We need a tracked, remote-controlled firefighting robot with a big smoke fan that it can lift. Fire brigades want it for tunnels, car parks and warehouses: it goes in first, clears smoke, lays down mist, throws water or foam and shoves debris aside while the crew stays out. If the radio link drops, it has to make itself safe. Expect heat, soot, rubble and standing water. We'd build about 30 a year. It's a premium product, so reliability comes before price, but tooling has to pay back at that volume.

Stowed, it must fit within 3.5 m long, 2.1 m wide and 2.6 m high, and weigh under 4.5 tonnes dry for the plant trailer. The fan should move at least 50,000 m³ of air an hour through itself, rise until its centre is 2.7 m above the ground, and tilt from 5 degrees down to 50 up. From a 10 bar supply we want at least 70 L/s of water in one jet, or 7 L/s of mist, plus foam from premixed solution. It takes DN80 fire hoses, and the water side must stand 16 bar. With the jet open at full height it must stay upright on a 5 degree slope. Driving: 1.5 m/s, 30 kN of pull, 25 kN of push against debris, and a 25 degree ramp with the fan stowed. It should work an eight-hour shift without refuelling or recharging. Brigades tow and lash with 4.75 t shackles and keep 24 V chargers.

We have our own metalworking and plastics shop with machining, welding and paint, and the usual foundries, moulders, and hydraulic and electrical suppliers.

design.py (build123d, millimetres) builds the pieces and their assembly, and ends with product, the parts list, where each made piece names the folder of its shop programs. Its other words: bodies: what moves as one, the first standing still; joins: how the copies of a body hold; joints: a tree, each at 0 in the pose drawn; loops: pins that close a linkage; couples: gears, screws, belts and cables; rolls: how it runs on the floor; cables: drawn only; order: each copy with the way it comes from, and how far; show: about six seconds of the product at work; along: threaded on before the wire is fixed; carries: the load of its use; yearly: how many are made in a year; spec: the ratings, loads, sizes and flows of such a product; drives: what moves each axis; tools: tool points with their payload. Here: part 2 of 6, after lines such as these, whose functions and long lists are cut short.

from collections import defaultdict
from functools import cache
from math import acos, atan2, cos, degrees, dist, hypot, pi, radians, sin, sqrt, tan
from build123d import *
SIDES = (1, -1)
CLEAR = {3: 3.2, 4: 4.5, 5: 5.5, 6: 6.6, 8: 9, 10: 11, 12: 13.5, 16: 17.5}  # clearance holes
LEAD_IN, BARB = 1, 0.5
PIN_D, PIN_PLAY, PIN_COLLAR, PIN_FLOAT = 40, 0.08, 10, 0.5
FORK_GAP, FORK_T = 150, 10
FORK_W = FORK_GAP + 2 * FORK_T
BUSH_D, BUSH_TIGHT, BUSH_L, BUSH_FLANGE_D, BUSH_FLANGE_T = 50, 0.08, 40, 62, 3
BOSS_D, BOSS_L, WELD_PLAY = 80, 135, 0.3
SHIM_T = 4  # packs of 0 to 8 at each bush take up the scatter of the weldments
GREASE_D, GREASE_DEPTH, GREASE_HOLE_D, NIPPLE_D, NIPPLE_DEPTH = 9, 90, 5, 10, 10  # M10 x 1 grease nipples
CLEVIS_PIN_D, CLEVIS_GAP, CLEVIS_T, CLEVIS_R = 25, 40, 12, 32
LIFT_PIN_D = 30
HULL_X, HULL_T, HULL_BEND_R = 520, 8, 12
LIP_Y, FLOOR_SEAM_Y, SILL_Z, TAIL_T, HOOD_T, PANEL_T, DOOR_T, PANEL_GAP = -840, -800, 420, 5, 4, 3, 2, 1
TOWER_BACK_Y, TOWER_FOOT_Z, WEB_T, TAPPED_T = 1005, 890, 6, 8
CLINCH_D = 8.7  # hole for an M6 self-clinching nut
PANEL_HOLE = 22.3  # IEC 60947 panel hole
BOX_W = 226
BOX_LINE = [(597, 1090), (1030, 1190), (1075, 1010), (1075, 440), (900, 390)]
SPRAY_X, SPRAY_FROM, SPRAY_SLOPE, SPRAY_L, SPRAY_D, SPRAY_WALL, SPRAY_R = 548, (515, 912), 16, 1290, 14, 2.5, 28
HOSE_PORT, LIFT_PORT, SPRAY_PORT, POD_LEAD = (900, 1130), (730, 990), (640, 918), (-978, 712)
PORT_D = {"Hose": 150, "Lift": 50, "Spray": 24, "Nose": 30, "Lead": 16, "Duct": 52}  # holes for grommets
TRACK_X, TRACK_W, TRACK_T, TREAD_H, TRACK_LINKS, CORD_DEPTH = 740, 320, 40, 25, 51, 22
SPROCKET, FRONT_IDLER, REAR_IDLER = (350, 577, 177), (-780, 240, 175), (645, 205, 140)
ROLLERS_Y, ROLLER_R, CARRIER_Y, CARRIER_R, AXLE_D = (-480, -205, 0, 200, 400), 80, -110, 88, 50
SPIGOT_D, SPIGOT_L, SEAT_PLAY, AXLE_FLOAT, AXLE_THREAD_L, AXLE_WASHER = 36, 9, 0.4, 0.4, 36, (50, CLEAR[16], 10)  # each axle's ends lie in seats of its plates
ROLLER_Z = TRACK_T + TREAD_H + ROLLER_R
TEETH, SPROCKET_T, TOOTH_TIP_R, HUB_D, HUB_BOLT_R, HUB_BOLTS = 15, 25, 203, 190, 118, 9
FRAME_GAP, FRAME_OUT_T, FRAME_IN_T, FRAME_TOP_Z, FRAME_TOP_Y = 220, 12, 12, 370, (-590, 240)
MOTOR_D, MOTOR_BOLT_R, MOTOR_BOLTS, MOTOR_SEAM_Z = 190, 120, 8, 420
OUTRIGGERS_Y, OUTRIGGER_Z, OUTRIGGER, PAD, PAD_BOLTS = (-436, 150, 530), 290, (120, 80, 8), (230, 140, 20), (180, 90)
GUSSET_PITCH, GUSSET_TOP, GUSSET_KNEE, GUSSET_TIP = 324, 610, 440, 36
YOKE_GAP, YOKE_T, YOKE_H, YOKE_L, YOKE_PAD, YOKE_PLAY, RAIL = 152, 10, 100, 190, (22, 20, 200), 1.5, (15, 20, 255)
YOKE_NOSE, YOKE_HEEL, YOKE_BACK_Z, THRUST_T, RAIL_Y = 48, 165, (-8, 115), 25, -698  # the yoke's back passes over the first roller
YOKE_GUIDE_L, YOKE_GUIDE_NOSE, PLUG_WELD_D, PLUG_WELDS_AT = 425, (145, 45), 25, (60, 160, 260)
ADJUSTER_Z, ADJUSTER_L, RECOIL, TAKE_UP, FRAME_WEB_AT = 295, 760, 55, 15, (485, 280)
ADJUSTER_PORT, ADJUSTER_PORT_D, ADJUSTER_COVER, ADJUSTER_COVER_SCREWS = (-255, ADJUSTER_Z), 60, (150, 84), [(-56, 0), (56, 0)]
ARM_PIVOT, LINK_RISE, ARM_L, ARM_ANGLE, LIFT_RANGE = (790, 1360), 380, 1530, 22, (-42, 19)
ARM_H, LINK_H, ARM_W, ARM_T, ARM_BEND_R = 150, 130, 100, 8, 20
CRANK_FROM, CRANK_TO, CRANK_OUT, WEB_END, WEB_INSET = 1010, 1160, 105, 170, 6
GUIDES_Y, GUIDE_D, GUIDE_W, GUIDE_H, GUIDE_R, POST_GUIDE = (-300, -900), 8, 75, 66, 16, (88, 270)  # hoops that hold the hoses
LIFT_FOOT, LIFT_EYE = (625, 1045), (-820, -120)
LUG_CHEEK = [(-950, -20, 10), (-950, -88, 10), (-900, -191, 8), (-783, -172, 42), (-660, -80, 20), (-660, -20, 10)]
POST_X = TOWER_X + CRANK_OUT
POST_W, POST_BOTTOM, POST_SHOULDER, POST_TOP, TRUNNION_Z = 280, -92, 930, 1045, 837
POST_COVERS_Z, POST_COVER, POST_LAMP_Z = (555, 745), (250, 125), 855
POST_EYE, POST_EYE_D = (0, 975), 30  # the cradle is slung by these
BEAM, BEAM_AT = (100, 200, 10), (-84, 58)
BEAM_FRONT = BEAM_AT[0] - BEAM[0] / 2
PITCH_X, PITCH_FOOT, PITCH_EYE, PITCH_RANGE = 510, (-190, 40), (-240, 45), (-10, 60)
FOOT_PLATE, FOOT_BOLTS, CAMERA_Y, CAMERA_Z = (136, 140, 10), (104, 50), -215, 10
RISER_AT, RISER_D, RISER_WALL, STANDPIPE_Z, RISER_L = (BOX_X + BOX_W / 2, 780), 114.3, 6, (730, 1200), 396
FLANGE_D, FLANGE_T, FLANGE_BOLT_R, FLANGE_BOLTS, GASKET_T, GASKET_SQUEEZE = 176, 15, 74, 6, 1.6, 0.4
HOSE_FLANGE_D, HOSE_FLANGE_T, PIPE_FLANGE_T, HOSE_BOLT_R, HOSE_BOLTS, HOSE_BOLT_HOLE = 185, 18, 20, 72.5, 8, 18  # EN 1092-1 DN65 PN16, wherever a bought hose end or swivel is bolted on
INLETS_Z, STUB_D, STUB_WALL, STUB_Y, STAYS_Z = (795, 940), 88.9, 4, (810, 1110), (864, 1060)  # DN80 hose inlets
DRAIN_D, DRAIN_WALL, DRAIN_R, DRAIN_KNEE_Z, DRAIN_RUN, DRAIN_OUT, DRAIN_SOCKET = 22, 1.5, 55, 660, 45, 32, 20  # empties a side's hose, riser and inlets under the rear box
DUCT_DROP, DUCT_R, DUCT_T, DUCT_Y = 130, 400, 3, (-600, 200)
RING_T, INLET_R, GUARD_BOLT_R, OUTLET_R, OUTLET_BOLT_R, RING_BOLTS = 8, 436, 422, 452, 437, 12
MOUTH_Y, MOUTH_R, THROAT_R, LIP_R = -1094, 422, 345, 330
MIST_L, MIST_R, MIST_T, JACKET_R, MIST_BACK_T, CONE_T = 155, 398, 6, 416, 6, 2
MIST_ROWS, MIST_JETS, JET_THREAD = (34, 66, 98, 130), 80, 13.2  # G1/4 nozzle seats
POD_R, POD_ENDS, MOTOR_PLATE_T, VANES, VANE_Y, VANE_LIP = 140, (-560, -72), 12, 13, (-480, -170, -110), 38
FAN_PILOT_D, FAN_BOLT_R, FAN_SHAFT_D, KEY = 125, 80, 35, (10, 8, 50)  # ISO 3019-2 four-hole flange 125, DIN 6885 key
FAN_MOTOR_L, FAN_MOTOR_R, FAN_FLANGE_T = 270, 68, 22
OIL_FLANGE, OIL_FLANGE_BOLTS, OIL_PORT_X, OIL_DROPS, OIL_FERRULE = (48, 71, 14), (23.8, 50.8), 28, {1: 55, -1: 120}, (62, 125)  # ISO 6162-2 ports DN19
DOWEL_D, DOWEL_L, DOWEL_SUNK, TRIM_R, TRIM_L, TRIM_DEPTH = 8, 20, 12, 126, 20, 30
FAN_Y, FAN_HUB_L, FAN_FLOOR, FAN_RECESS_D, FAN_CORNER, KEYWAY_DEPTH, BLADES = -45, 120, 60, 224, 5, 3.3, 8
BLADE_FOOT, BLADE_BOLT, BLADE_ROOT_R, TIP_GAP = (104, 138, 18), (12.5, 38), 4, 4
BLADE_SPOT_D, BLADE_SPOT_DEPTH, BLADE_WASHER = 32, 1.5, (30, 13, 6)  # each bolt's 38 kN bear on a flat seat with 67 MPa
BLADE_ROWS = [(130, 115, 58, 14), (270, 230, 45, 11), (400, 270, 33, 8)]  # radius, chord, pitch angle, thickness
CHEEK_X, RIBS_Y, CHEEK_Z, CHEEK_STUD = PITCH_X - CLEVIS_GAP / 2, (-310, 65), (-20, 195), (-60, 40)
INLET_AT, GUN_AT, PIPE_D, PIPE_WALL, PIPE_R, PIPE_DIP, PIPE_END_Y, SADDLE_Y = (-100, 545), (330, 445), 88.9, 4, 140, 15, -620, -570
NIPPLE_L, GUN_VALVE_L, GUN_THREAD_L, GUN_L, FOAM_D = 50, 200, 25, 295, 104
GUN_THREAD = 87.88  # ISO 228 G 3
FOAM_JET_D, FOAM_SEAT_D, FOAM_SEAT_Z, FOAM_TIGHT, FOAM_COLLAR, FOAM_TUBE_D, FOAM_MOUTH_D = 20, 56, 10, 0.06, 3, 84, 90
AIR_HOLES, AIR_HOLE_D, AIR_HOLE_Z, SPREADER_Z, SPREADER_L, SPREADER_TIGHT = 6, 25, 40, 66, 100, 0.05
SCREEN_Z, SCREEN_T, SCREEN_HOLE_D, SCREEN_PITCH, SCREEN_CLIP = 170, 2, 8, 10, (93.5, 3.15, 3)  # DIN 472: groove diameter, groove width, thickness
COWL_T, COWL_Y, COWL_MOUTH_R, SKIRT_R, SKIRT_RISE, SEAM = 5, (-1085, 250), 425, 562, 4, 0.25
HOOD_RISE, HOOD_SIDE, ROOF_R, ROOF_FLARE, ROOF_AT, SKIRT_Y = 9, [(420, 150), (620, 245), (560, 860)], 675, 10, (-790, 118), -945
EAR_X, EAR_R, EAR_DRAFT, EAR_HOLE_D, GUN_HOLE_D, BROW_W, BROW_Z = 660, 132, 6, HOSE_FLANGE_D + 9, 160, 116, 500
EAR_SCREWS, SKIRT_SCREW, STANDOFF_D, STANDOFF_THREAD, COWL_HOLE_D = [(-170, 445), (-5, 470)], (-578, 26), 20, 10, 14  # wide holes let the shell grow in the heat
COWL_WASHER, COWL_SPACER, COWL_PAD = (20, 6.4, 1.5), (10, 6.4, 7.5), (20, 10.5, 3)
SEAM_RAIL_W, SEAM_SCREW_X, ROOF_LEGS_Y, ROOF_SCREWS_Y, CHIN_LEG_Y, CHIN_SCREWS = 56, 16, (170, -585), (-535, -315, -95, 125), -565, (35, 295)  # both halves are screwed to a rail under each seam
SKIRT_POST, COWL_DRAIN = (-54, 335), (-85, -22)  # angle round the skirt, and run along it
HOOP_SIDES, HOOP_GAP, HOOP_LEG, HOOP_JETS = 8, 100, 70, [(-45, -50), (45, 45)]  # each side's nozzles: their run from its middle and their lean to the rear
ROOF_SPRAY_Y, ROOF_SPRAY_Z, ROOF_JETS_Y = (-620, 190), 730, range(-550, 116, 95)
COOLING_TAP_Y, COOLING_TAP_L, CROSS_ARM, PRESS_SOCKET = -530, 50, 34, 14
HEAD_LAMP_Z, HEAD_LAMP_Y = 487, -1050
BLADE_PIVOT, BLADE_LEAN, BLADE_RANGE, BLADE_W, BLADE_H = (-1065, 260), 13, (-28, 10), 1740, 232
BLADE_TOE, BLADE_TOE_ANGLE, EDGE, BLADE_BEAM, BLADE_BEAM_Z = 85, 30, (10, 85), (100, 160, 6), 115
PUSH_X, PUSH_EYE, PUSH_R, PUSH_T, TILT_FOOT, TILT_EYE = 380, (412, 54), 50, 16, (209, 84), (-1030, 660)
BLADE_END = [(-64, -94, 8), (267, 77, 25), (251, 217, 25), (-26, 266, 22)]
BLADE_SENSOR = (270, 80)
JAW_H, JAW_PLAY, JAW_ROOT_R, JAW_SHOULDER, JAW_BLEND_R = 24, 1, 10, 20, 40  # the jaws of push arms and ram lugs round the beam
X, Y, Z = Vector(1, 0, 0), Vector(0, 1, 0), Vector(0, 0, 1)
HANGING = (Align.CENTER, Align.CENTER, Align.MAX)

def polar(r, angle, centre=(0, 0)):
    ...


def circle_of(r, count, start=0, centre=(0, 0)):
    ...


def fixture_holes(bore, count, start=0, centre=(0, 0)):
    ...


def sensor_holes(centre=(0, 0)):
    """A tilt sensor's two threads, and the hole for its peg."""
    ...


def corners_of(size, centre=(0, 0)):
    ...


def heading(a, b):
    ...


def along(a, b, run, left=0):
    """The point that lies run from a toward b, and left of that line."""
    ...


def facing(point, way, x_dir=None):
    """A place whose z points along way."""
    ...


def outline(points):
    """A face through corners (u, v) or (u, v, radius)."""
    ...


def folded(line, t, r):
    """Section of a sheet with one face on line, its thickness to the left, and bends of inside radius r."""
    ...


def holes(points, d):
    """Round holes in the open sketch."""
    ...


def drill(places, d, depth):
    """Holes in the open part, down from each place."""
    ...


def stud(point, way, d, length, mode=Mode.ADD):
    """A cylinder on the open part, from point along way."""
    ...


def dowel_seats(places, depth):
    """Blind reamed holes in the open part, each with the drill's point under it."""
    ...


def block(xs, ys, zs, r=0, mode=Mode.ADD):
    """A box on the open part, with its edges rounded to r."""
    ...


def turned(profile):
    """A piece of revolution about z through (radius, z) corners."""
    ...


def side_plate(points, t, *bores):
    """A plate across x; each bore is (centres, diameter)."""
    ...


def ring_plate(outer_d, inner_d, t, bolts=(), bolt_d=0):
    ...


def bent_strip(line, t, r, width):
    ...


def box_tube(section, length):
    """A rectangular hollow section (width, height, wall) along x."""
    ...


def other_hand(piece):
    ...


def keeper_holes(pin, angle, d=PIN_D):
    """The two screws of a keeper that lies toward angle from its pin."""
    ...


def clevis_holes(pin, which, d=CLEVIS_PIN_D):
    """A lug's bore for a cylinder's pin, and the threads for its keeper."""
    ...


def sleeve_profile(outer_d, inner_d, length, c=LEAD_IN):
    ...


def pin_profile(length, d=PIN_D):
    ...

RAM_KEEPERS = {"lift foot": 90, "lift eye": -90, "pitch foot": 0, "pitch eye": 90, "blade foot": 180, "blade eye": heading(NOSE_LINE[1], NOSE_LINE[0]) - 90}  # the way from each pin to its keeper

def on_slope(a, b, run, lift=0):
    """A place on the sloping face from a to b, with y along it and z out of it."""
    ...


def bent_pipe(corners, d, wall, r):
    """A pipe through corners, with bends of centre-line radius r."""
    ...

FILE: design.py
# ---------------------------------------------------------------- water risers
FLANGE_HOLES = circle_of(FLANGE_BOLT_R, FLANGE_BOLTS)
HOSE_FLANGE_HOLES = circle_of(HOSE_BOLT_R, HOSE_BOLTS, 180 / HOSE_BOLTS)
FLANGE_SOCKET = 10
GAUGE_Z, BLEED_Z = 115, 245
STANDPIPE_INLETS = [facing((0, RISER_D / 2, z - STANDPIPE_Z[0]), Y) for z in INLETS_Z]
STANDPIPE_TAP = facing((0, -RISER_D / 2, SPRAY_PORT[1] - STANDPIPE_Z[0]), -Y)
RISER_TAPS = [facing((0, -RISER_D / 2, GAUGE_Z), -Y), facing((0, RISER_D / 2, BLEED_Z), Y)]
DRAIN_PORT = on_slope(BOX_LINE[4], BOX_LINE[3], DRAIN_RUN) * Rot(180, 0, 0)
DRAIN_LINE = [(0, RISER_AT[1], STANDPIPE_Z[0] - WEB_T), (0, RISER_AT[1], DRAIN_KNEE_Z), *((0, *along(BOX_LINE[4], BOX_LINE[3], DRAIN_RUN, lift)) for lift in (60, -DRAIN_OUT))]


def make_standpipe():
    with BuildPart() as pipe:
        add(ring_plate(RISER_D, RISER_D - 2 * RISER_WALL, STANDPIPE_Z[1] - STANDPIPE_Z[0] - FLANGE_T + FLANGE_SOCKET))
        drill(STANDPIPE_INLETS, STUB_D + WELD_PLAY, RISER_D / 2 - 10)
        drill([STANDPIPE_TAP], JET_THREAD, 10)
    return pipe.part


def make_standpipe_cap():
    with BuildPart() as cap:
        Cylinder(RISER_D / 2 + 4, WEB_T, align=HANGING)
        drill([Location()], DRAIN_D - 2 * DRAIN_WALL, WEB_T)
    return cap.part


def make_drain_pipe():
    return bent_pipe(DRAIN_LINE, DRAIN_D, DRAIN_WALL, DRAIN_R)


def make_standpipe_stay():  # leads the drag of the towed hoses into the tower
    with BuildPart() as stay:
        with BuildSketch():
            add(outline([(-BOX_W / 2, -75), (-22, -56), (-22, 56), (-BOX_W / 2, 75)]))
            holes([(0, 0)], RISER_D)
        extrude(amount=HULL_T)
    return stay.part


def make_inlet_stub():
    return ring_plate(STUB_D, STUB_D - 2 * STUB_WALL, STUB_Y[1] - STUB_Y[0])


def make_riser():
    with BuildPart() as riser:
        add(ring_plate(RISER_D, RISER_D - 2 * RISER_WALL, RISER_L - FLANGE_T + FLANGE_SOCKET - PIPE_FLANGE_T))
        drill(RISER_TAPS, JET_THREAD, 10)
    return riser.part


def make_riser_flange():
    return ring_plate(FLANGE_D, RISER_D + WELD_PLAY, FLANGE_T, FLANGE_HOLES, CLEAR[10])


def hose_flange(bore, t, hole_d=HOSE_BOLT_HOLE):
    return ring_plate(HOSE_FLANGE_D, bore, t, HOSE_FLANGE_HOLES, hole_d)


def make_pipe_flange():
    return hose_flange(PIPE_D + WELD_PLAY, PIPE_FLANGE_T, 16)


def make_hose_gasket():
    return hose_flange(PIPE_D + 1, GASKET_T + GASKET_SQUEEZE)


def make_flange_gasket():
    return ring_plate(FLANGE_D, RISER_D + 2, GASKET_T + GASKET_SQUEEZE, FLANGE_HOLES, CLEAR[10])


# ---------------------------------------------------------------- undercarriage
BELT_WHEELS = [SPROCKET, FRONT_IDLER, REAR_IDLER]
RUN_NORMALS = [heading(a, b) - degrees(acos((a[2] - b[2]) / dist(a[:2], b[:2]))) for a, b in zip(BELT_WHEELS, BELT_WHEELS[1:] + BELT_WHEELS[:1])]
CARRIER = (CARRIER_Y, SPROCKET[1] + (SPROCKET[2] - CARRIER_R - (CARRIER_Y - SPROCKET[0]) * cos(radians(RUN_NORMALS[0]))) / sin(radians(RUN_NORMALS[0])), CARRIER_R)
ROLLERS = [(y, ROLLER_Z) for y in ROLLERS_Y]
FIRST_TOOTH = RUN_NORMALS[2] + 10
MOTOR_HOLES = circle_of(MOTOR_BOLT_R, MOTOR_BOLTS, 180 / MOTOR_BOLTS)
HUB_HOLES = circle_of(HUB_BOLT_R, HUB_BOLTS, 90)
YOKE_BACK_Y = FRONT_IDLER[0] + YOKE_L
YOKE_GUIDE_Z = FRONT_IDLER[1] + YOKE_H / 2 + YOKE_PLAY
ANCHOR_Y = YOKE_BACK_Y + THRUST_T + ADJUSTER_L
SEAT_R = (SPIGOT_D + SEAT_PLAY) / 2


def axle_seat(axle, way, depth):
    """The corners of a notch that takes an axle's end. It opens toward the angle way, with a rounded mouth."""
    mouth, crown = polar(depth, way, axle), polar(-SEAT_R, way, axle)
    return [(*polar(s * SEAT_R, way + 90, point), r) for s, point, r in ((-1, mouth, 4), (-1, crown, SEAT_R), (1, crown, SEAT_R), (1, mouth, 4))]


FRAME_BOTTOM = [(-905, 178, 15), (-650, 135, 30),
                *[p for y, z in ROLLERS for p in ((y - 66, 160, 15), (y - 32, 118, 12), *axle_seat((y, z), -90, z - 118), (y + 32, 118, 12), (y + 66, 160, 15))],
                *axle_seat(REAR_IDLER, -90, REAR_IDLER[1] - 160), (715, 160, 15), (710, 345, 15)]


def belt_face(out):
    """The side view of the belt's path, out from its inner face."""
    edges = []
    for k, (y, z, r) in enumerate(BELT_WHEELS):
        on, off, (y2, z2, r2) = RUN_NORMALS[k - 1], RUN_NORMALS[k], BELT_WHEELS[(k + 1) % 3]
        edges.append(Edge.make_three_point_arc(*[polar(r + out, on + (off - on) % 360 * f, (y, z)) for f in (0, 0.5, 1)]))
        edges.append(Edge.make_line(polar(r + out, off, (y, z)), polar(r2 + out, off, (y2, z2))))
    return Face(Wire(edges))


def belt_places(phase):
    """A place on the belt's inner face at each link, with z outward."""
    spans = []
    for k, (y, z, r) in enumerate(BELT_WHEELS):
        on, off, (y2, z2, r2) = RUN_NORMALS[k - 1], RUN_NORMALS[k], BELT_WHEELS[(k + 1) % 3]
        spans.append((radians((off - on) % 360) * (r + CORD_DEPTH), dist(polar(r, off, (y, z)), polar(r2, off, (y2, z2))), on, r, (y, z)))
    total, places = sum(s[0] + s[1] for s in spans), []
    for link in range(TRACK_LINKS):
        run = (radians(FIRST_TOOTH - RUN_NORMALS[2]) * (SPROCKET[2] + CORD_DEPTH) + (link + phase) * total / TRACK_LINKS) % total
        for wrap, straight, on, r, centre in spans:
            if run < wrap + straight:
                angle = on + degrees(min(run, wrap) / (r + CORD_DEPTH))
                places.append(Pos(0, *polar(max(run - wrap, 0), angle + 90, polar(r, angle, centre))) * Rot(angle - 90, 0, 0))
                break
            run -= wrap + straight
    return places


def make_rubber_track():
    edge = TRACK_W / 2 - 2
    with BuildPart() as track:
        for s, phase in ((1, 0.5), (-1, 0)):  # staggered chevron bars
            with BuildSketch(*[Plane(place * Pos(0, 0, TRACK_T - 14)) for place in belt_places(phase)]):
                add(outline([(s * 24, 8), (s * edge, -52), (s * edge, -14), (s * 24, 46)]))
            extrude(amount=TREAD_H + 14)
        with BuildSketch(Plane.YZ):
            add(belt_face(TRACK_T))
            add(belt_face(0), mode=Mode.SUBTRACT)
        extrude(amount=TRACK_W / 2, both=True)
        with BuildSketch(*[Plane(place * Pos(x, 0, 0) * Plane.YZ.location) for place in belt_places(0.5) for x in (-44, 24)]):  # guide horns of the steel cores
            add(outline([(-17, 5), (-8, -28), (8, -28), (17, 5)]))
        extrude(amount=20)
        with Locations(*[place * Pos(0, 0, TRACK_T / 2) for place in belt_places(0)]):  # sprocket holes
            Box(SPROCKET_T + 11, 46, TRACK_T + 10, mode=Mode.SUBTRACT)
        block((-TRACK_W, TRACK_W), (-1200, 1200), (-50, 0), mode=Mode.SUBTRACT)
    return track.part


def make_sprocket():
    root = SPROCKET[2] - 0.5
    tooth = [(root, -6.5, 8), (TOOTH_TIP_R, -2.4, 5), (TOOTH_TIP_R, 2.4, 5), (root, 6.5, 8)]
    rim = [(*polar(r, FIRST_TOOTH + 360 * k / TEETH + angle), corner) for k in range(TEETH) for r, angle, corner in tooth]
    return side_plate(rim, SPROCKET_T, ([(0, 0)], HUB_D), (HUB_HOLES, CLEAR[16]), fixture_holes(HUB_D, 3, -90))


def make_track_cover_plate():
    return side_plate([*FRAME_BOTTOM, (270, 350, 10), (270, 400, 10), (-680, 388, 40), (-910, 335, 15)], FRAME_OUT_T,
                      ([ADJUSTER_PORT], ADJUSTER_PORT_D), ([(ADJUSTER_PORT[0] + y, ADJUSTER_Z) for y, _ in ADJUSTER_COVER_SCREWS], 6))


def make_adjuster_cover():
    (length, height), ear_r = ADJUSTER_COVER, ADJUSTER_COVER[0] / 2 - ADJUSTER_COVER_SCREWS[1][0]
    taper = (height / 2 - ear_r) / (length / 2 - ear_r)
    tip, crown = height / 2 / taper, height / 2 / sqrt(1 - taper ** 2)
    return side_plate([(-tip, 0, ear_r), (0, -crown, height / 2), (tip, 0, ear_r), (0, crown, height / 2)], PANEL_T, (ADJUSTER_COVER_SCREWS, CLEAR[6]))


def make_track_frame_plate():
    crown = [(555, MOTOR_SEAM_Z, 40), (-30, MOTOR_SEAM_Z, 40), (-55, 595, 45), (-165, 595, 45), (-215, 395, 40)]
    return side_plate([*FRAME_BOTTOM, *crown, (-680, 388, 40), (-910, 335, 15)], FRAME_IN_T, ([CARRIER], 2 * SEAT_R))


def make_motor_bracket():
    return side_plate([(540, MOTOR_SEAM_Z), (526, 618, 20), (455, 728, 90), (245, 728, 90), (174, 618, 20), (160, MOTOR_SEAM_Z)], FRAME_IN_T,
                      ([SPROCKET], MOTOR_D), ([(SPROCKET[0] + y, SPROCKET[1] + z) for y, z in MOTOR_HOLES], CLEAR[16]), fixture_holes(MOTOR_D, 4, 0, SPROCKET))


def make_motor_gusset():  # leads the belt's pull from the motor bracket into an outrigger and its pad
    plate, pad, heel = TRACK_X - FRAME_GAP / 2 - FRAME_IN_T, HULL_X + PAD[2], HULL_X + 4
    foot, step = OUTRIGGER_Z + OUTRIGGER[1] / 2, OUTRIGGER_Z + PAD[1] / 2
    with BuildPart() as gusset:
        with BuildSketch(Plane.XZ):
            add(outline([(plate, foot), (plate, GUSSET_TOP), (plate - GUSSET_TIP, GUSSET_TOP, 12), (heel, GUSSET_KNEE, 40), (heel, step), (pad, step), (pad, foot)]))
        extrude(amount=FRAME_IN_T / 2, both=True)
    return gusset.part


def flat_plate(width, length, t, *bores):
    with BuildPart() as plate:
        with BuildSketch():
            Rectangle(width, length)
            for centres, d in bores:
                holes(centres, d)
        extrude(amount=t)
    return plate.part


def make_track_frame_top():
    return flat_plate(FRAME_GAP, FRAME_TOP_Y[1] - FRAME_TOP_Y[0], FRAME_OUT_T)


def make_adjuster_anchor():
    return flat_plate(FRAME_GAP, 2 * (FRAME_TOP_Z - ADJUSTER_Z) - 20, THRUST_T, ([(0, -10)], CLEAR[16]))


def make_outrigger():
    return box_tube(OUTRIGGER, TRACK_X - FRAME_GAP / 2 - FRAME_IN_T - HULL_X - PAD[2])


def make_outrigger_pad():
    return side_plate([(a * PAD[0] / 2, b * PAD[1] / 2, 12) for a, b in ((-1, -1), (1, -1), (1, 1), (-1, 1))], PAD[2], (corners_of(PAD_BOLTS), 16), ([(0, 0)], 20))


def make_yoke_rail():
    with BuildPart() as rail:
        Box(RAIL[0], RAIL[2], RAIL[1])
    return rail.part


def make_yoke_guide():  # the yoke's upper rail, which leads the idler's side load back under the frame's top; plug welds keep its running edge clear
    height, (run, tip) = FRAME_TOP_Z - YOKE_GUIDE_Z, YOKE_GUIDE_NOSE
    return side_plate([(0, 0, 5), (YOKE_GUIDE_L, 0, 30), (YOKE_GUIDE_L, height), (run, height, 40), (0, tip, 10)], RAIL[0],
                      ([(y, RAIL[0] + PLUG_WELD_D / 2) for y in PLUG_WELDS_AT], PLUG_WELD_D))


def make_yoke_pad():
    with BuildPart() as pad:
        Box(YOKE_PAD[0], YOKE_PAD[2], YOKE_PAD[1])
    return pad.part


def make_frame_web():
    return flat_plate(FRAME_GAP, 130, FRAME_IN_T, ([(0, ADJUSTER_Z - FRAME_WEB_AT[1])], 40))  # a socket reaches the anchor's bolt through the hole


def make_yoke_arm():
    h, (low, high) = YOKE_H / 2, YOKE_BACK_Z
    return side_plate([(-YOKE_NOSE, -h, 10), (YOKE_HEEL, -h), (YOKE_L, low), (YOKE_L, high), (YOKE_HEEL, high, 10), (YOKE_NOSE, h, 40), (-YOKE_NOSE, h, 10),
                       *axle_seat((0, 0), 180, YOKE_NOSE)], YOKE_T)


def make_yoke_back():
    x, (low, high) = YOKE_GAP / 2 + YOKE_T, YOKE_BACK_Z
    with BuildPart() as back:
        with BuildSketch(Plane.XZ):
            add(outline([(-x, low), (x, low), (x, high), (-x, high)]))
            holes([(0, ADJUSTER_Z - FRONT_IDLER[1])], CLEAR[16])
        extrude(amount=-THRUST_T)
    return back.part


# ---------------------------------------------------------------- blade
TOE = polar(BLADE_TOE, -90 - BLADE_TOE_ANGLE)
BEAM_BACK = HULL_T + BLADE_BEAM[0]
JAW_BACK = BEAM_BACK + JAW_SHOULDER
JAW_LOW, JAW_HIGH = BLADE_BEAM_Z - BLADE_BEAM[1] / 2 - JAW_PLAY, BLADE_BEAM_Z + BLADE_BEAM[1] / 2 + JAW_PLAY


def make_blade_board():
    return bent_strip([(0, BLADE_H), (0, 0), TOE], HULL_T, ARM_BEND_R, BLADE_W)


def make_wear_strip():
    return flat_plate(BLADE_W, EDGE[1], EDGE[0])


def make_blade_beam():
    return box_tube(BLADE_BEAM, BLADE_W)


def make_blade_end():
    return side_plate(BLADE_END, FORK_T, ([(85, 80)], 26))


def beam_lug(eye, r, t, heel, *bores):
    """A plate that forks over the blade's beam as far as the board: its jaws lead its moment into the beam's top and bottom walls."""
    jaws = [(JAW_BACK, JAW_HIGH + JAW_H, JAW_BLEND_R), (HULL_T, JAW_HIGH + JAW_H), (HULL_T, JAW_HIGH), (BEAM_BACK, JAW_HIGH, JAW_ROOT_R),
            (BEAM_BACK, JAW_LOW, JAW_ROOT_R), (HULL_T, JAW_LOW), (HULL_T, JAW_LOW - JAW_H)]
    return side_plate([*jaws, heel, (eye[0] + r, eye[1] - r, r - 2), (eye[0] + r, eye[1] + r, r - 2), (eye[0] - r, eye[1] + r, JAW_BLEND_R)], t, *bores)


def make_push_arm():
    return beam_lug(PUSH_EYE, PUSH_R, PUSH_T, (PUSH_EYE[0] - PUSH_R, PUSH_EYE[1] - PUSH_R), ([PUSH_EYE], BOSS_D + WELD_PLAY), *sensor_holes(BLADE_SENSOR))


def make_blade_ram_lug():
    return beam_lug(TILT_FOOT, CLEVIS_R + 3, CLEVIS_T, (JAW_BACK, JAW_LOW - JAW_H, JAW_BLEND_R), *clevis_holes(TILT_FOOT, "blade foot"))


# ---------------------------------------------------------------- boom: arms and links run along -y and are cranked outward
def crank_line(x, start, end):
    return [(x, -start), (x, -CRANK_FROM), (x + CRANK_OUT, -CRANK_TO), (x + CRANK_OUT, -end)]


def boom_side(height, lug=()):
    r = height / 2
    with BuildPart() as side:
        with BuildSketch(Plane.YZ):
            add(outline([(r, r, r), (-ARM_L - r, r, r), (-ARM_L - r, -r, r), *lug, (r, -r, r)]))
            holes([(0, 0), (-ARM_L, 0)], BOSS_D + WELD_PLAY)
            if lug:
                holes([LIFT_EYE], LIFT_PIN_D)
                holes(keeper_holes(LIFT_EYE, RAM_KEEPERS["lift eye"], LIFT_PIN_D), CLEAR[8])  # room behind the cheek for the tap and the tips of the keeper's bolts
        extrude(amount=2 * CRANK_OUT, both=True)
        with BuildSketch():
            add(folded(crank_line(-ARM_T / 2, -height, ARM_L + height), ARM_T, ARM_BEND_R))
        extrude(amount=2 * height, both=True, mode=Mode.INTERSECT)
    return side.part


@cache
def make_left_arm_side():
    return boom_side(ARM_H, [(-965, -ARM_H / 2, 15), (-905, -200, 15), (-780, -180, 50), (-640, -ARM_H / 2, 60)])


def make_right_arm_side():
    return other_hand(make_left_arm_side())


def make_lug_cheek():  # with the arm's side it bears the lift cylinder's pin, at 52 MPa under 180 bar
    return side_plate(LUG_CHEEK, FORK_T, *clevis_holes(LIFT_EYE, "lift eye", LIFT_PIN_D))


def make_link_side():
    return boom_side(LINK_H)


def make_boom_web():
    with BuildPart() as web:
        with BuildSketch():
            add(outline(crank_line(-ARM_W / 2 + ARM_T / 2, WEB_END, ARM_L - WEB_END) + crank_line(ARM_W / 2 - ARM_T / 2, WEB_END, ARM_L - WEB_END)[::-1]))
            for x in (-ARM_W / 2, ARM_W / 2 - ARM_T):
                add(folded(crank_line(x, 0, ARM_L), ARM_T, ARM_BEND_R), mode=Mode.SUBTRACT)
        extrude(amount=WEB_T / 2, both=True)
    return web.part


GUIDE_LINE = [(-GUIDE_W / 2, 0, 0), (-GUIDE_W / 2, 0, GUIDE_H), (GUIDE_W / 2, 0, GUIDE_H), (GUIDE_W / 2, 0, 0)]


def make_hose_guide():
    return bent_pipe(GUIDE_LINE, GUIDE_D, 0, GUIDE_R)


def make_lug_plate():
    return flat_plate(110, ARM_W - 2 * ARM_T, WEB_T, *sensor_holes())


# ---------------------------------------------------------------- cradle: its origin lies on the arms' front pins
POST_OUTLINE = [(-POST_W / 2, POST_BOTTOM, 8), (POST_W / 2, POST_BOTTOM, 8), (POST_W / 2, POST_SHOULDER, 30), (0, POST_TOP, 85), (-POST_W / 2, POST_SHOULDER, 30)]
POST_PINS = [(0, 0), (0, LINK_RISE)]
POST_FRONT = -POST_W / 2 + WEB_INSET
POST_PORT, POST_LEAD = facing((0, POST_FRONT, POST_LAMP_Z - 65), -Y), (-90, 215)  # for the lamp's lead
COVER_SCREWS = [(s * (POST_COVER[0] / 2 - 14), 0) for s in SIDES]
FOOT_HOLES = [(s * FOOT_BOLTS[0] / 2, k * FOOT_BOLTS[1]) for s in SIDES for k in (-1, 0, 1)]
SHELF_HOLES = [(s * 65, CAMERA_Z - 25) for s in SIDES]
BEAM_JUNCTION = facing((-250, BEAM[0] / 2, 0), Y)
BEAM_THREADS = {10: [facing((s * PITCH_X + x, -BEAM[0] / 2, PITCH_FOOT[1] + z - BEAM_AT[1]), -Y) for s in SIDES for x, z in FOOT_HOLES],
                8: [facing((x, -BEAM[0] / 2, z - BEAM_AT[1]), -Y) for x, z in SHELF_HOLES], 5: [BEAM_JUNCTION]}
TRUNNION_BOSS_L, PLUG_D, CROSS_BOLT_AT = 45, 44, 62
SOCKET_L = POST_X - FORK_W / 2 - CHEEK_X - BUSH_FLANGE_T - SHIM_T - PIN_FLOAT - WEB_INSET
SOCKET_PILOT_D, SOCKET_PILOT_L = 60, 11  # the socket's spigot in the head's cheek
TRUNNION_PIN_L, TRUNNION_GREASE_AT = SOCKET_L + SHIM_T + TRUNNION_BOSS_L + 14.5, SOCKET_L + SHIM_T + TRUNNION_BOSS_L / 2


def make_inner_cheek():
    return side_plate(POST_OUTLINE, FORK_T, (POST_PINS, PIN_D), ([(0, TRUNNION_Z)], BOSS_D + WELD_PLAY), ([p for pin in POST_PINS for p in keeper_holes(pin, 0)], 8),
                      ([POST_LEAD], PORT_D["Spray"]), ([POST_EYE], POST_EYE_D))


def make_outer_cheek():
    return side_plate(POST_OUTLINE, FORK_T, (POST_PINS, PIN_D), ([(0, TRUNNION_Z)], PLUG_D), ([POST_EYE], POST_EYE_D), ([(y, z) for z in POST_COVERS_Z for y, _ in COVER_SCREWS], 6),
                      ([(s * 50, z) for z in POST_COVERS_Z for s in SIDES], 80))  # hand holes


def make_post_front():
    with BuildPart() as front:
        add(bent_strip([(-POST_FRONT, POST_SHOULDER - 10), (POST_FRONT, POST_SHOULDER - 10), (POST_FRONT, POST_BOTTOM)], TAPPED_T, HULL_BEND_R, FORK_GAP))
        drill([facing((0, POST_FRONT, POST_LAMP_Z), -Y)], 8, TAPPED_T)
        drill([POST_PORT], PORT_D["Lead"], TAPPED_T)
    return front.part


def make_post_back():
    return flat_plate(FORK_GAP, 350, WEB_T)


def make_post_cover():
    return side_plate([(a * POST_COVER[0] / 2, b * POST_COVER[1] / 2, 5) for a, b in ((-1, -1), (1, -1), (1, 1), (-1, 1))], DOOR_T, (COVER_SCREWS, CLEAR[6]))


def make_cross_beam():
    with BuildPart() as beam:
        add(box_tube(BEAM, 2 * POST_X - FORK_W))
        for d, places in BEAM_THREADS.items():
            drill(places, d, BEAM[2])
    return beam.part


def make_ram_foot_plate():
    return flat_plate(*FOOT_PLATE, (FOOT_HOLES, CLEAR[10]))

def make_ram_foot_lug():
    back = BEAM_FRONT - FOOT_PLATE[2] - PITCH_FOOT[0]
    return side_plate([(back, -55), (back, 40), (-CLEVIS_R, CLEVIS_R, CLEVIS_R - 4), (-CLEVIS_R, -CLEVIS_R, CLEVIS_R - 4)], CLEVIS_T, *clevis_holes((0, 0), "pitch foot"))


def make_camera_shelf():
    with BuildPart() as shelf:
        add(bent_strip([(BEAM_FRONT, CAMERA_Z - 38), (BEAM_FRONT, CAMERA_Z), (CAMERA_Y - 55, CAMERA_Z)], HOOD_T, 6, 160))
        drill([facing((x, BEAM_FRONT, z), Y) for x, z in SHELF_HOLES], CLEAR[8], HOOD_T)
        drill([Pos(0, CAMERA_Y, CAMERA_Z)], PANEL_HOLE, HOOD_T)
    return shelf.part


# ---------------------------------------------------------------- fan head: round pieces are built about z, which then points forward or to the rear
MIST_Y = MOUTH_Y + MIST_L
OUTLET_Y = MIST_Y + MIST_T + MIST_BACK_T
CONE_Y = OUTLET_Y + RING_T + CONE_T
MIST_LINE = [(LIP_R, 0), (THROAT_R, 0), (MIST_R, MIST_L), (MOUTH_R, MIST_L)]
CONE_LINE = [(LIP_R, 0), (THROAT_R, 0), (DUCT_R, DUCT_Y[0] - CONE_Y)]
SPINNER_LINE = [(6, 0), (55, 0), (POD_R + 0.3, 150), (POD_R + 0.3, 230)]
CONE_BEND_R, SPINNER_BEND_R, SPINNER_LAP, SPINNER_SCREWS = 6, 50, 40, (90, 210, 330)
GUARD_HOLES, OUTLET_HOLES = circle_of(GUARD_BOLT_R, RING_BOLTS, 15), circle_of(OUTLET_BOLT_R, RING_BOLTS, 15)
HOSE_HOLE_D = PORT_D["Duct"]
HOSE_HOLES = [(360 * gap / VANES - 90, POD_ENDS[1] - FAN_MOTOR_L - drop) for gap, drop in ((1, 70), (6, OIL_DROPS[1]), (6, OIL_DROPS[-1]))]  # between the vanes: angle and y
FAN_BOLTS = circle_of(FAN_BOLT_R, 4, 45)
FAN_PORTS = {s: Rot(0, 0, -HOSE_HOLES[1][0]) * facing((s * OIL_PORT_X, 0, -FAN_MOTOR_L), -Z, X) for s in SIDES}  # on the motor's end, facing the pod's mouth
FAN_PORT_THREADS = [port * Pos(x, y, 0) for port in FAN_PORTS.values() for x, y in corners_of(OIL_FLANGE_BOLTS)]
MIST_INLET = (36, 90, 48.3)  # the inlet's height, angle and diameter


def radial(r, angle, z):
    return facing((*polar(r, angle), z), (*polar(1, angle), 0))


JET_PLACES = [Rot(0, 0, 360 * (k + 0.5) / MIST_JETS) * Pos(THROAT_R + (MIST_R - THROAT_R) * z / MIST_L, 0, z) * Rot(0, -heading(*MIST_LINE[1:3]), 0)
              for z in MIST_ROWS for k in range(MIST_JETS)]
POD_THREADS = [radial(POD_R, angle, POD_ENDS[1] - POD_ENDS[0] - SPINNER_LAP / 2) for angle in SPINNER_SCREWS]
SPINNER_HOLES = [radial(SPINNER_LINE[3][0] + CONE_T, -angle, SPINNER_LINE[3][1] - SPINNER_LAP / 2) for angle in SPINNER_SCREWS]
BLADE_BOLTS = [(s * BLADE_BOLT[0], -s * BLADE_BOLT[1]) for s in SIDES]  # angle and height
HUB_THREADS, HUB_THREAD_L = [radial(POD_R, 360 * k / BLADES + angle, FAN_HUB_L / 2 + z) for k in range(BLADES) for angle, z in BLADE_BOLTS], 32
HUB_DOWELS = [radial(POD_R, 360 * k / BLADES, FAN_HUB_L / 2) for k in range(BLADES)]
BLADE_DOWEL = facing((POD_R, 0, 0), -X)
BLADE_SPOTS = [radial(POD_R + BLADE_FOOT[2], angle, z) for angle, z in BLADE_BOLTS]
# The blades are weighed, and paired across the hub within 5 g. Set screws of 16 g (2 kg mm each) in the hub's two faces then balance the rotor to ISO 21940 G6.3
BLADE_MATCH_G, RESIDUAL_G_MM = 5, 400
TRIM_HOLES = [facing((*polar(TRIM_R, 360 * k / BLADES + s * 10), (1 + s) * FAN_HUB_L / 2), s * Z) for s in SIDES for k in range(BLADES)]


def spun(line, t, r):
    """A spun shell whose inside follows line, (radius, z)."""
    with BuildPart() as shell:
        with BuildSketch(Plane.XZ):
            add(folded(line[::-1], t, r))
        revolve(axis=Axis.Z)
    return shell.part


def make_fan_barrel():
    with BuildPart() as barrel:
        add(ring_plate(2 * (DUCT_R + DUCT_T), 2 * DUCT_R, DUCT_Y[1] - DUCT_Y[0]))
        drill([radial(DUCT_R + DUCT_T, angle, DUCT_Y[1] - y) for angle, y in HOSE_HOLES], HOSE_HOLE_D, 10)
    return barrel.part


def make_outlet_cone():
    return spun(CONE_LINE, CONE_T, CONE_BEND_R)


def make_outlet_flange():
    return ring_plate(2 * OUTLET_R, 2 * LIP_R, RING_T, OUTLET_HOLES, 8)


def make_inlet_flange():
    return ring_plate(2 * INLET_R, 2 * DUCT_R, RING_T, GUARD_HOLES, 8)


def make_mist_cone():
    with BuildPart() as cone:
        add(spun(MIST_LINE, MIST_T, 2 * MIST_T))
        drill(JET_PLACES, JET_THREAD, MIST_T + 2)
    return cone.part


def make_mist_jacket():
    with BuildPart() as jacket:
        add(ring_plate(2 * JACKET_R, 2 * (JACKET_R - MIST_T), MIST_L))
        drill([radial(JACKET_R, MIST_INLET[1], MIST_INLET[0])], MIST_INLET[2] + WELD_PLAY, 10)
    return jacket.part


def make_mist_back_ring():
    return ring_plate(2 * OUTLET_R, 2 * LIP_R, MIST_BACK_T, OUTLET_HOLES, CLEAR[8])


def make_lamp_post():
    with BuildPart() as post:
        with BuildSketch(Plane.XZ):
            add(outline([(-30, JACKET_R - 10), (30, JACKET_R - 10), (30, HEAD_LAMP_Z + 25, 20), (-30, HEAD_LAMP_Z + 25, 20)]))
            holes([(0, 0)], 2 * JACKET_R)
            holes([(0, HEAD_LAMP_Z)], 8)
        extrude(amount=-TAPPED_T)
    return post.part


def make_guide_vane():
    front, knee, tail = VANE_Y
    with BuildPart() as vane:
        add(bent_strip([(front, -DUCT_T / 2), (knee, -DUCT_T / 2), polar(tail - knee, VANE_LIP, (knee, -DUCT_T / 2))], DUCT_T, 20, 2 * DUCT_R))
        block((POD_R, DUCT_R - 0.01), (front, 0), (-50, 50), mode=Mode.INTERSECT)
        for r in (POD_R, DUCT_R):  # the turned lip stands clear of pod and barrel
            block((r - 5, r + 5), (knee - 15, 0), (-50, 50), mode=Mode.SUBTRACT)
    return vane.part


def make_motor_pod():
    with BuildPart() as pod:
        add(ring_plate(2 * POD_R, 2 * (POD_R - DUCT_T), POD_ENDS[1] - POD_ENDS[0]))
        drill([radial(POD_R, angle, POD_ENDS[1] - y) for angle, y in HOSE_HOLES], HOSE_HOLE_D, 10)
        drill(POD_THREADS, CLINCH_D, 10)
    return pod.part


def make_motor_plate():
    with BuildPart() as plate:
        with BuildSketch():
            Circle(POD_R)
            holes([(0, 0)], FAN_PILOT_D)
            holes(FAN_BOLTS, 12)
            holes(*fixture_holes(FAN_PILOT_D, 4))
        extrude(amount=MOTOR_PLATE_T)
    return plate.part


def make_pod_cone():
    with BuildPart() as cone:
        add(spun(SPINNER_LINE, CONE_T, SPINNER_BEND_R))
        drill(SPINNER_HOLES, CLEAR[6], 10)
    return cone.part


def make_fan_hub():
    b, c, r = FAN_SHAFT_D / 2, LEAD_IN, FAN_RECESS_D / 2
    with BuildPart() as hub:
        add(turned([(b + c, 0), (POD_R - c, 0), (POD_R, c), (POD_R, FAN_HUB_L - c), (POD_R - c, FAN_HUB_L), (r + c, FAN_HUB_L), (r, FAN_HUB_L - c),
                    (r, FAN_FLOOR + FAN_CORNER), (r - FAN_CORNER, FAN_FLOOR), (b + c, FAN_FLOOR), (b, FAN_FLOOR - c), (b, c)]))
        block((0, b + KEYWAY_DEPTH), (-KEY[0] / 2, KEY[0] / 2), (0, FAN_FLOOR), mode=Mode.SUBTRACT)
        drill(HUB_THREADS, 12, HUB_THREAD_L)
        dowel_seats(HUB_DOWELS, DOWEL_SUNK)
        drill(TRIM_HOLES, 12, TRIM_DEPTH)
    return hub.part


def make_hub_washer():
    return ring_plate(70, CLEAR[12], RING_T)


def blade_section(r, chord, angle, t):
    """Cambered section at radius r: its leading and trailing corners, and the crowns of its two faces."""
    def at(u, v):
        return Vector(r, *polar(v / cos(radians(angle)), 90, polar(u, angle)))

    return [at(-chord / 2, -1.5), at(0, 0.05 * chord - t / 2), at(chord / 2, -1.5), at(chord / 2, 1.5), at(0, 0.05 * chord + t / 2), at(-chord / 2, 1.5)]


@cache
def blade_casting():
    wires = []
    for row in BLADE_ROWS:
        p = blade_section(*row)
        wires.append(Wire([Edge.make_three_point_arc(*p[:3]), Edge.make_line(p[2], p[3]), Edge.make_three_point_arc(*p[3:]), Edge.make_line(p[5], p[0])]))
    with BuildPart() as blade:
        Cylinder(POD_R + BLADE_FOOT[2], BLADE_FOOT[1], rotation=(0, 0, 180))
        block((0, DUCT_R), (-BLADE_FOOT[0] / 2, BLADE_FOOT[0] / 2), (-FAN_HUB_L, FAN_HUB_L), mode=Mode.INTERSECT)
        add(Solid.make_loft(wires))
        Cylinder(DUCT_R - TIP_GAP, 2 * FAN_HUB_L, rotation=(0, 0, 180), mode=Mode.INTERSECT)
        Cylinder(POD_R, 2 * FAN_HUB_L, rotation=(0, 0, 180), mode=Mode.SUBTRACT)
        fillet([edge for edge in blade.edges().filter_by(GeomType.BSPLINE) if abs(hypot((edge @ 0.5).X, (edge @ 0.5).Y) - POD_R - BLADE_FOOT[2]) < 0.05], BLADE_ROOT_R)
    return blade.part


def make_fan_blade():
    with BuildPart() as blade:
        add(blade_casting())
        drill(BLADE_SPOTS, CLEAR[12], BLADE_FOOT[2] + 2)
        drill(BLADE_SPOTS, BLADE_SPOT_D, BLADE_SPOT_DEPTH)
        dowel_seats([BLADE_DOWEL], DOWEL_L - DOWEL_SUNK + 1)
    return blade.part


def make_head_rib():
    with BuildPart() as rib:
        with BuildSketch(Plane.XZ):
            x = CHEEK_X - CLEVIS_T
            add(outline([polar(DUCT_R, -28), polar(DUCT_R + 25, -28), (x, CHEEK_Z[0]), (x, CHEEK_Z[1]), polar(DUCT_R + 25, 50), polar(DUCT_R, 50)]))
            holes([(0, 0)], 2 * (DUCT_R + DUCT_T))
        extrude(amount=RING_T / 2, both=True)
    return rib.part


def make_head_cheek():
    (y, z), (low, high) = INLET_AT, CHEEK_Z
    return side_plate([(RIBS_Y[0] - 20, low, 15), (RIBS_Y[1] + 20, low, 15), (RIBS_Y[1] + 20, high + 20, 30), (y + 115, z, 10), (y - 95, z, 10), (y - 95, high, 30), (RIBS_Y[0] - 20, high, 15)],
                      CLEVIS_T, ([PITCH_EYE], CLEVIS_PIN_D), ([INLET_AT], PIPE_D + WELD_PLAY), ([(0, DUCT_DROP)], SOCKET_PILOT_D + WELD_PLAY), ([CHEEK_STUD], 5), *sensor_holes(CHEEK_STUD))


def make_pitch_lug():
    return side_plate([(-CLEVIS_R - 8, -CLEVIS_R, CLEVIS_R), (CLEVIS_R + 8, -CLEVIS_R, CLEVIS_R), (CLEVIS_R + 8, 65, 5), (-CLEVIS_R - 8, 65, 5)], CLEVIS_T, *clevis_holes((0, 0), "pitch eye"))


def make_pitch_lug_web():
    return flat_plate(CLEVIS_GAP, 2 * CLEVIS_R + 6, CLEVIS_T)


def make_trunnion_socket():  # the pair is bored in line after welding, as are the cradle's bosses
    with BuildPart() as socket:
        add(turned(sleeve_profile(BOSS_D, PIN_D, SOCKET_L)))
        with Locations((0, 0, -SOCKET_PILOT_L)):
            add(turned(sleeve_profile(SOCKET_PILOT_D, PIN_D, 2 * SOCKET_PILOT_L)))
        drill([radial(BOSS_D / 2, 90, CROSS_BOLT_AT)], CLEAR[10], BOSS_D / 2)
        drill([radial(BOSS_D / 2, -90, CROSS_BOLT_AT)], 10, BOSS_D / 2)
    return socket.part


def make_trunnion_pin():
    with BuildPart() as pin:
        add(turned(pin_profile(TRUNNION_PIN_L)))
        drill([radial(PIN_D / 2, 90, CROSS_BOLT_AT)], CLEAR[10], PIN_D)
        drill([Pos(0, 0, TRUNNION_PIN_L)], NIPPLE_D, NIPPLE_DEPTH)
        drill([Pos(0, 0, TRUNNION_PIN_L)], GREASE_D, GREASE_DEPTH)
        drill([radial(PIN_D / 2, 90, TRUNNION_GREASE_AT)], GREASE_HOLE_D, PIN_D / 2)
    return pin.part


def make_trunnion_boss():
    return turned(sleeve_profile(BOSS_D, BUSH_D, TRUNNION_BOSS_L))


FLANGE_X = EAR_X + 4
PIPE_LINE = [(FLANGE_X - FLANGE_T + FLANGE_SOCKET, *INLET_AT), (GUN_AT[0], *INLET_AT),
             (GUN_AT[0], INLET_AT[0] - (INLET_AT[1] - GUN_AT[1]) / tan(radians(PIPE_DIP)), GUN_AT[1]), (GUN_AT[0], PIPE_END_Y, GUN_AT[1])]
SKIRT = Pos(0, SKIRT_Y, 0) * Rot(SKIRT_RISE, 0, 0)
CROWN_Z = ROOF_AT[1] + ROOF_R * cos(radians(ROOF_FLARE))
COOLING_TAPS = {s: facing((s * (GUN_AT[0] - PIPE_D / 2), COOLING_TAP_Y, GUN_AT[1]), -s * X) for s in SIDES}
HOOP_Y, HOOP_R, HOOP_STEP = OUTLET_Y - MIST_BACK_T + 1, OUTLET_R + SPRAY_D / 2, 360 / HOOP_SIDES
HOOP_HALF = HOOP_R * tan(radians(HOOP_STEP / 2))
HOOP_FACES = [Pos(0, HOOP_Y, 0) * Rot(0, -HOOP_STEP * (k + 0.5), 0) * Pos(0, 0, HOOP_R) for k in range(HOOP_SIDES)]  # the middle of each side, with z outward
HOOP_INLET = HOOP_FACES[0] * Pos(HOOP_HALF - HOOP_GAP, 0, 0) * Rot(-45, 0, 0)
HOOP_LINE = [tuple(place.position) for place in (HOOP_INLET * Pos(0, 0, HOOP_LEG), HOOP_INLET, *(face * Pos(-HOOP_HALF, 0, 0) for face in HOOP_FACES[:-1]), HOOP_FACES[-1] * Pos(HOOP_GAP - HOOP_HALF, 0, 0))]
HOOP_JET_PLACES = [face * Pos(run, 0, 0) * Rot(-lean, 0, 0) * Pos(0, 0, SPRAY_D / 2) for face in HOOP_FACES for run, lean in HOOP_JETS]
ROOF_SPRAY = facing((0, ROOF_SPRAY_Y[0], ROOF_SPRAY_Z), Y, X)
ROOF_JET_PLACES = [radial(SPRAY_D / 2, 180 * k, y - ROOF_SPRAY_Y[0]) for k, y in enumerate(ROOF_JETS_Y)]
CROSS_Y = ROOF_SPRAY_Y[0] + PRESS_SOCKET - CROSS_ARM


def sag(r, x):
    """How far an arch of radius r has fallen, x from its crown."""
    return r - sqrt(r * r - x * x)


ROOF_WASHER_Z, CHIN_WASHER_DROP = (crown - sag(r, SEAM_SCREW_X - COWL_WASHER[0] / 2) for crown, r in ((CROWN_Z, ROOF_R), (SKIRT_R, SKIRT_R)))


def on_skirt(s, angle, run):
    x, z = polar(1, angle)
    return SKIRT * facing((s * x * SKIRT_R, run, z * SKIRT_R), (s * x, 0, z))


def cowl_screws(s):
    """Where the washers lie on the half of side s."""
    x = s * SEAM_SCREW_X
    return [*[facing((s * EAR_X, *p), s * X) for p in EAR_SCREWS], facing((s * SKIRT_R, *SKIRT_SCREW), s * X), on_skirt(s, *SKIRT_POST),
            *[Pos(x, y, ROOF_WASHER_Z) for y in ROOF_SCREWS_Y], *[SKIRT * facing((x, run, -CHIN_WASHER_DROP), -Z) for run in CHIN_SCREWS]]


def skirt_post(s):
    """The place of a post's top, its length to the barrel, and the mitre of its foot."""
    top = Plane(on_skirt(s, *SKIRT_POST)).offset(-COWL_SPACER[2])
    point, way = (Vector(v.X, 0, v.Z) for v in (top.origin, top.z_dir))
    half, rest = point.dot(way) / way.dot(way), (point.dot(point) - (DUCT_R + DUCT_T) ** 2) / way.dot(way)
    length = half - sqrt(half ** 2 - rest)
    normal = (point - way * length).normalized()
    return facing(top.origin, top.z_dir, top.z_dir * normal.dot(top.z_dir) - normal), round(length, 2), round(normal.get_angle(top.z_dir), 1)


def make_monitor_pipe():
    with BuildPart() as pipe:
        add(bent_pipe(PIPE_LINE, PIPE_D, PIPE_WALL, PIPE_R))
        drill([COOLING_TAPS[1]], SPRAY_D, 2 * PIPE_WALL)
    return pipe.part


def make_foam_pipe():
    return other_hand(make_monitor_pipe())


def make_pipe_saddle():
    reach = hypot(*GUN_AT)
    with BuildPart() as saddle:
        with BuildSketch(Plane.XZ):
            add(outline([(-70, DUCT_R - 20), (70, DUCT_R - 20), (52, reach - 24), (-52, reach - 24)]))
            holes([(0, 0)], 2 * (DUCT_R + DUCT_T))
            holes([(0, reach)], PIPE_D + WELD_PLAY)
        extrude(amount=WEB_T / 2, both=True)
    return saddle.part


def make_ear_standoff():
    with BuildPart() as post:
        Cylinder(STANDOFF_D / 2, EAR_X - COWL_SPACER[2] - CHEEK_X, align=HANGING)
        drill([Location()], 6, STANDOFF_THREAD + 2)
        drill([Location()], 5, STANDOFF_THREAD + 3.6)
    return post.part


def make_left_skirt_bracket():
    (y, z), x, foot = SKIRT_SCREW, SKIRT_R - COWL_SPACER[2], DUCT_R + DUCT_T
    with BuildPart() as bracket:
        with BuildSketch(Plane.XZ):
            add(folded([(foot, -WEB_T / 2), (x, -WEB_T / 2), (x, z + 14)], WEB_T, WEB_T))
        extrude(amount=-DUCT_Y[0])
        with BuildSketch():
            add(outline([(foot, y - 20), (SKIRT_R, y - 20), (SKIRT_R, y + 20), (x - 40, y + 20), (foot + 15, y + 180), (foot, y + 180)]))
        extrude(amount=2 * z, both=True, mode=Mode.INTERSECT)
        drill([facing((x, y, z), X)], 6, WEB_T)
    return bracket.part


def make_right_skirt_bracket():
    return other_hand(make_left_skirt_bracket())


def make_skirt_standoff():
    _, length, mitre = skirt_post(1)
    with BuildPart() as post:
        Cylinder(STANDOFF_D / 2, length + STANDOFF_D, align=HANGING)
        split(bisect_by=Plane(Pos(0, 0, -length) * Rot(0, -mitre, 0)))
        drill([Location()], 6, STANDOFF_THREAD + 2)
        drill([Location()], 5, STANDOFF_THREAD + 3.6)
    return post.part


def seam_rail(line):
    with BuildPart() as rail:
        add(bent_strip(line, TAPPED_T, HULL_BEND_R, SEAM_RAIL_W))
        stud((0, DUCT_Y[0], 0), Y, 2 * (DUCT_R + DUCT_T), DUCT_Y[1] - DUCT_Y[0], Mode.SUBTRACT)
        drill([place for s in SIDES for place in cowl_screws(s)], 6, COWL_T + 2 * TAPPED_T)
    return rail.part


def make_roof_rail():
    (rear, front), z = ROOF_LEGS_Y, ROOF_WASHER_Z - COWL_SPACER[2]
    with BuildPart() as rail:
        add(seam_rail([(rear, DUCT_R), (rear, z), (front, z), (front, DUCT_R)]))
        stud(ROOF_SPRAY.position, Y, SPRAY_D + WELD_PLAY, ROOF_SPRAY_Y[1] - ROOF_SPRAY_Y[0], Mode.SUBTRACT)
    return rail.part


def make_roof_spray_pipe():
    with BuildPart() as pipe:
        add(ring_plate(SPRAY_D, SPRAY_D - 2 * SPRAY_WALL, ROOF_SPRAY_Y[1] - ROOF_SPRAY_Y[0]))
        drill(ROOF_JET_PLACES, 6, SPRAY_D / 2)
    return pipe.part


def make_spray_hoop():
    with BuildPart() as pipe:
        add(bent_pipe(HOOP_LINE, SPRAY_D, SPRAY_WALL, SPRAY_R))
        drill(HOOP_JET_PLACES, 6, SPRAY_D / 2)
    return pipe.part


def make_chin_rail():
    drop = (CHIN_WASHER_DROP - COWL_SPACER[2]) / cos(radians(SKIRT_RISE))
    front, rear = ((y, (y - SKIRT_Y) * tan(radians(SKIRT_RISE)) - drop) for y in (OUTLET_Y + RING_T, CHIN_LEG_Y))
    return seam_rail([(front[0], -DUCT_R), front, rear, (rear[0], -DUCT_R)])


FOAM_OUTSIDE = [(GUN_THREAD / 2 - 2, -GUN_THREAD_L), (GUN_THREAD / 2, 2 - GUN_THREAD_L), (GUN_THREAD / 2, -5), (GUN_THREAD / 2 - 2, -5), (GUN_THREAD / 2 - 2, 0), (FOAM_D / 2 - LEAD_IN, 0),
                (FOAM_D / 2, LEAD_IN), (FOAM_D / 2, GUN_L - LEAD_IN), (FOAM_D / 2 - LEAD_IN, GUN_L)]
FOAM_INSIDE = [(FOAM_MOUTH_D / 2 + LEAD_IN, GUN_L), (FOAM_MOUTH_D / 2, GUN_L - LEAD_IN), (FOAM_MOUTH_D / 2, SCREEN_Z), (FOAM_TUBE_D / 2, SCREEN_Z),
               (FOAM_TUBE_D / 2, FOAM_SEAT_Z + (FOAM_TUBE_D - FOAM_SEAT_D) / 2), (FOAM_SEAT_D / 2, FOAM_SEAT_Z), (FOAM_SEAT_D / 2, LEAD_IN - GUN_THREAD_L), (FOAM_SEAT_D / 2 + LEAD_IN, -GUN_THREAD_L)]
JET_BACK = -GUN_THREAD_L - FOAM_COLLAR
JET_INSIDE = [(FOAM_SEAT_D / 2 - 3, JET_BACK), (FOAM_JET_D / 2, 0), (FOAM_JET_D / 2, FOAM_SEAT_Z)]
AIR_INLETS = [radial(FOAM_D / 2, 360 * k / AIR_HOLES, AIR_HOLE_Z) for k in range(AIR_HOLES)]
SPREADER_ENDS = [radial(FOAM_D / 2, 90 * s, SPREADER_Z) for s in SIDES]
SCREEN_GROOVE_Z = SCREEN_Z + SCREEN_T


def make_foam_barrel():
    with BuildPart() as barrel:
        add(turned(FOAM_OUTSIDE + FOAM_INSIDE))
        stud((0, 0, SCREEN_GROOVE_Z), Z, *SCREEN_CLIP[:2], Mode.SUBTRACT)
        drill(AIR_INLETS, AIR_HOLE_D, FOAM_D / 4)
        drill(SPREADER_ENDS, DOWEL_D, FOAM_D / 4)
    return barrel.part


def make_foam_jet():  # the water presses it onto its collar
    r, collar = (FOAM_SEAT_D + FOAM_TIGHT) / 2, FOAM_SEAT_D / 2 + FOAM_COLLAR
    return turned([*JET_INSIDE, (r - LEAD_IN, FOAM_SEAT_Z), (r, FOAM_SEAT_Z - 2 * LEAD_IN), (r, -GUN_THREAD_L), (collar, -GUN_THREAD_L), (collar, JET_BACK)])


def make_foam_screen():
    grid = [polar(k * SCREEN_PITCH, 60, (i * SCREEN_PITCH, 0)) for i in range(-4, 5) for k in range(-4, 5)]
    with BuildPart() as screen:
        with BuildSketch():
            Circle(FOAM_MOUTH_D / 2 - WELD_PLAY)
            holes([p for p in grid if hypot(*p) < (FOAM_TUBE_D - SCREEN_HOLE_D) / 2], SCREEN_HOLE_D)
        extrude(amount=SCREEN_T)
    return screen.part


# ---------------------------------------------------------------- cowl
def creases(solid):
    """The edges at which two faces meet at an angle."""
    sides = defaultdict(list)
    for face in solid.faces():
        for edge in face.edges():
            sides[edge].append(face)
    return [edge for edge, faces in sides.items() if len(faces) == 2 and faces[0].normal_at(edge @ 0.5).get_angle(faces[1].normal_at(edge @ 0.5)) > 5]
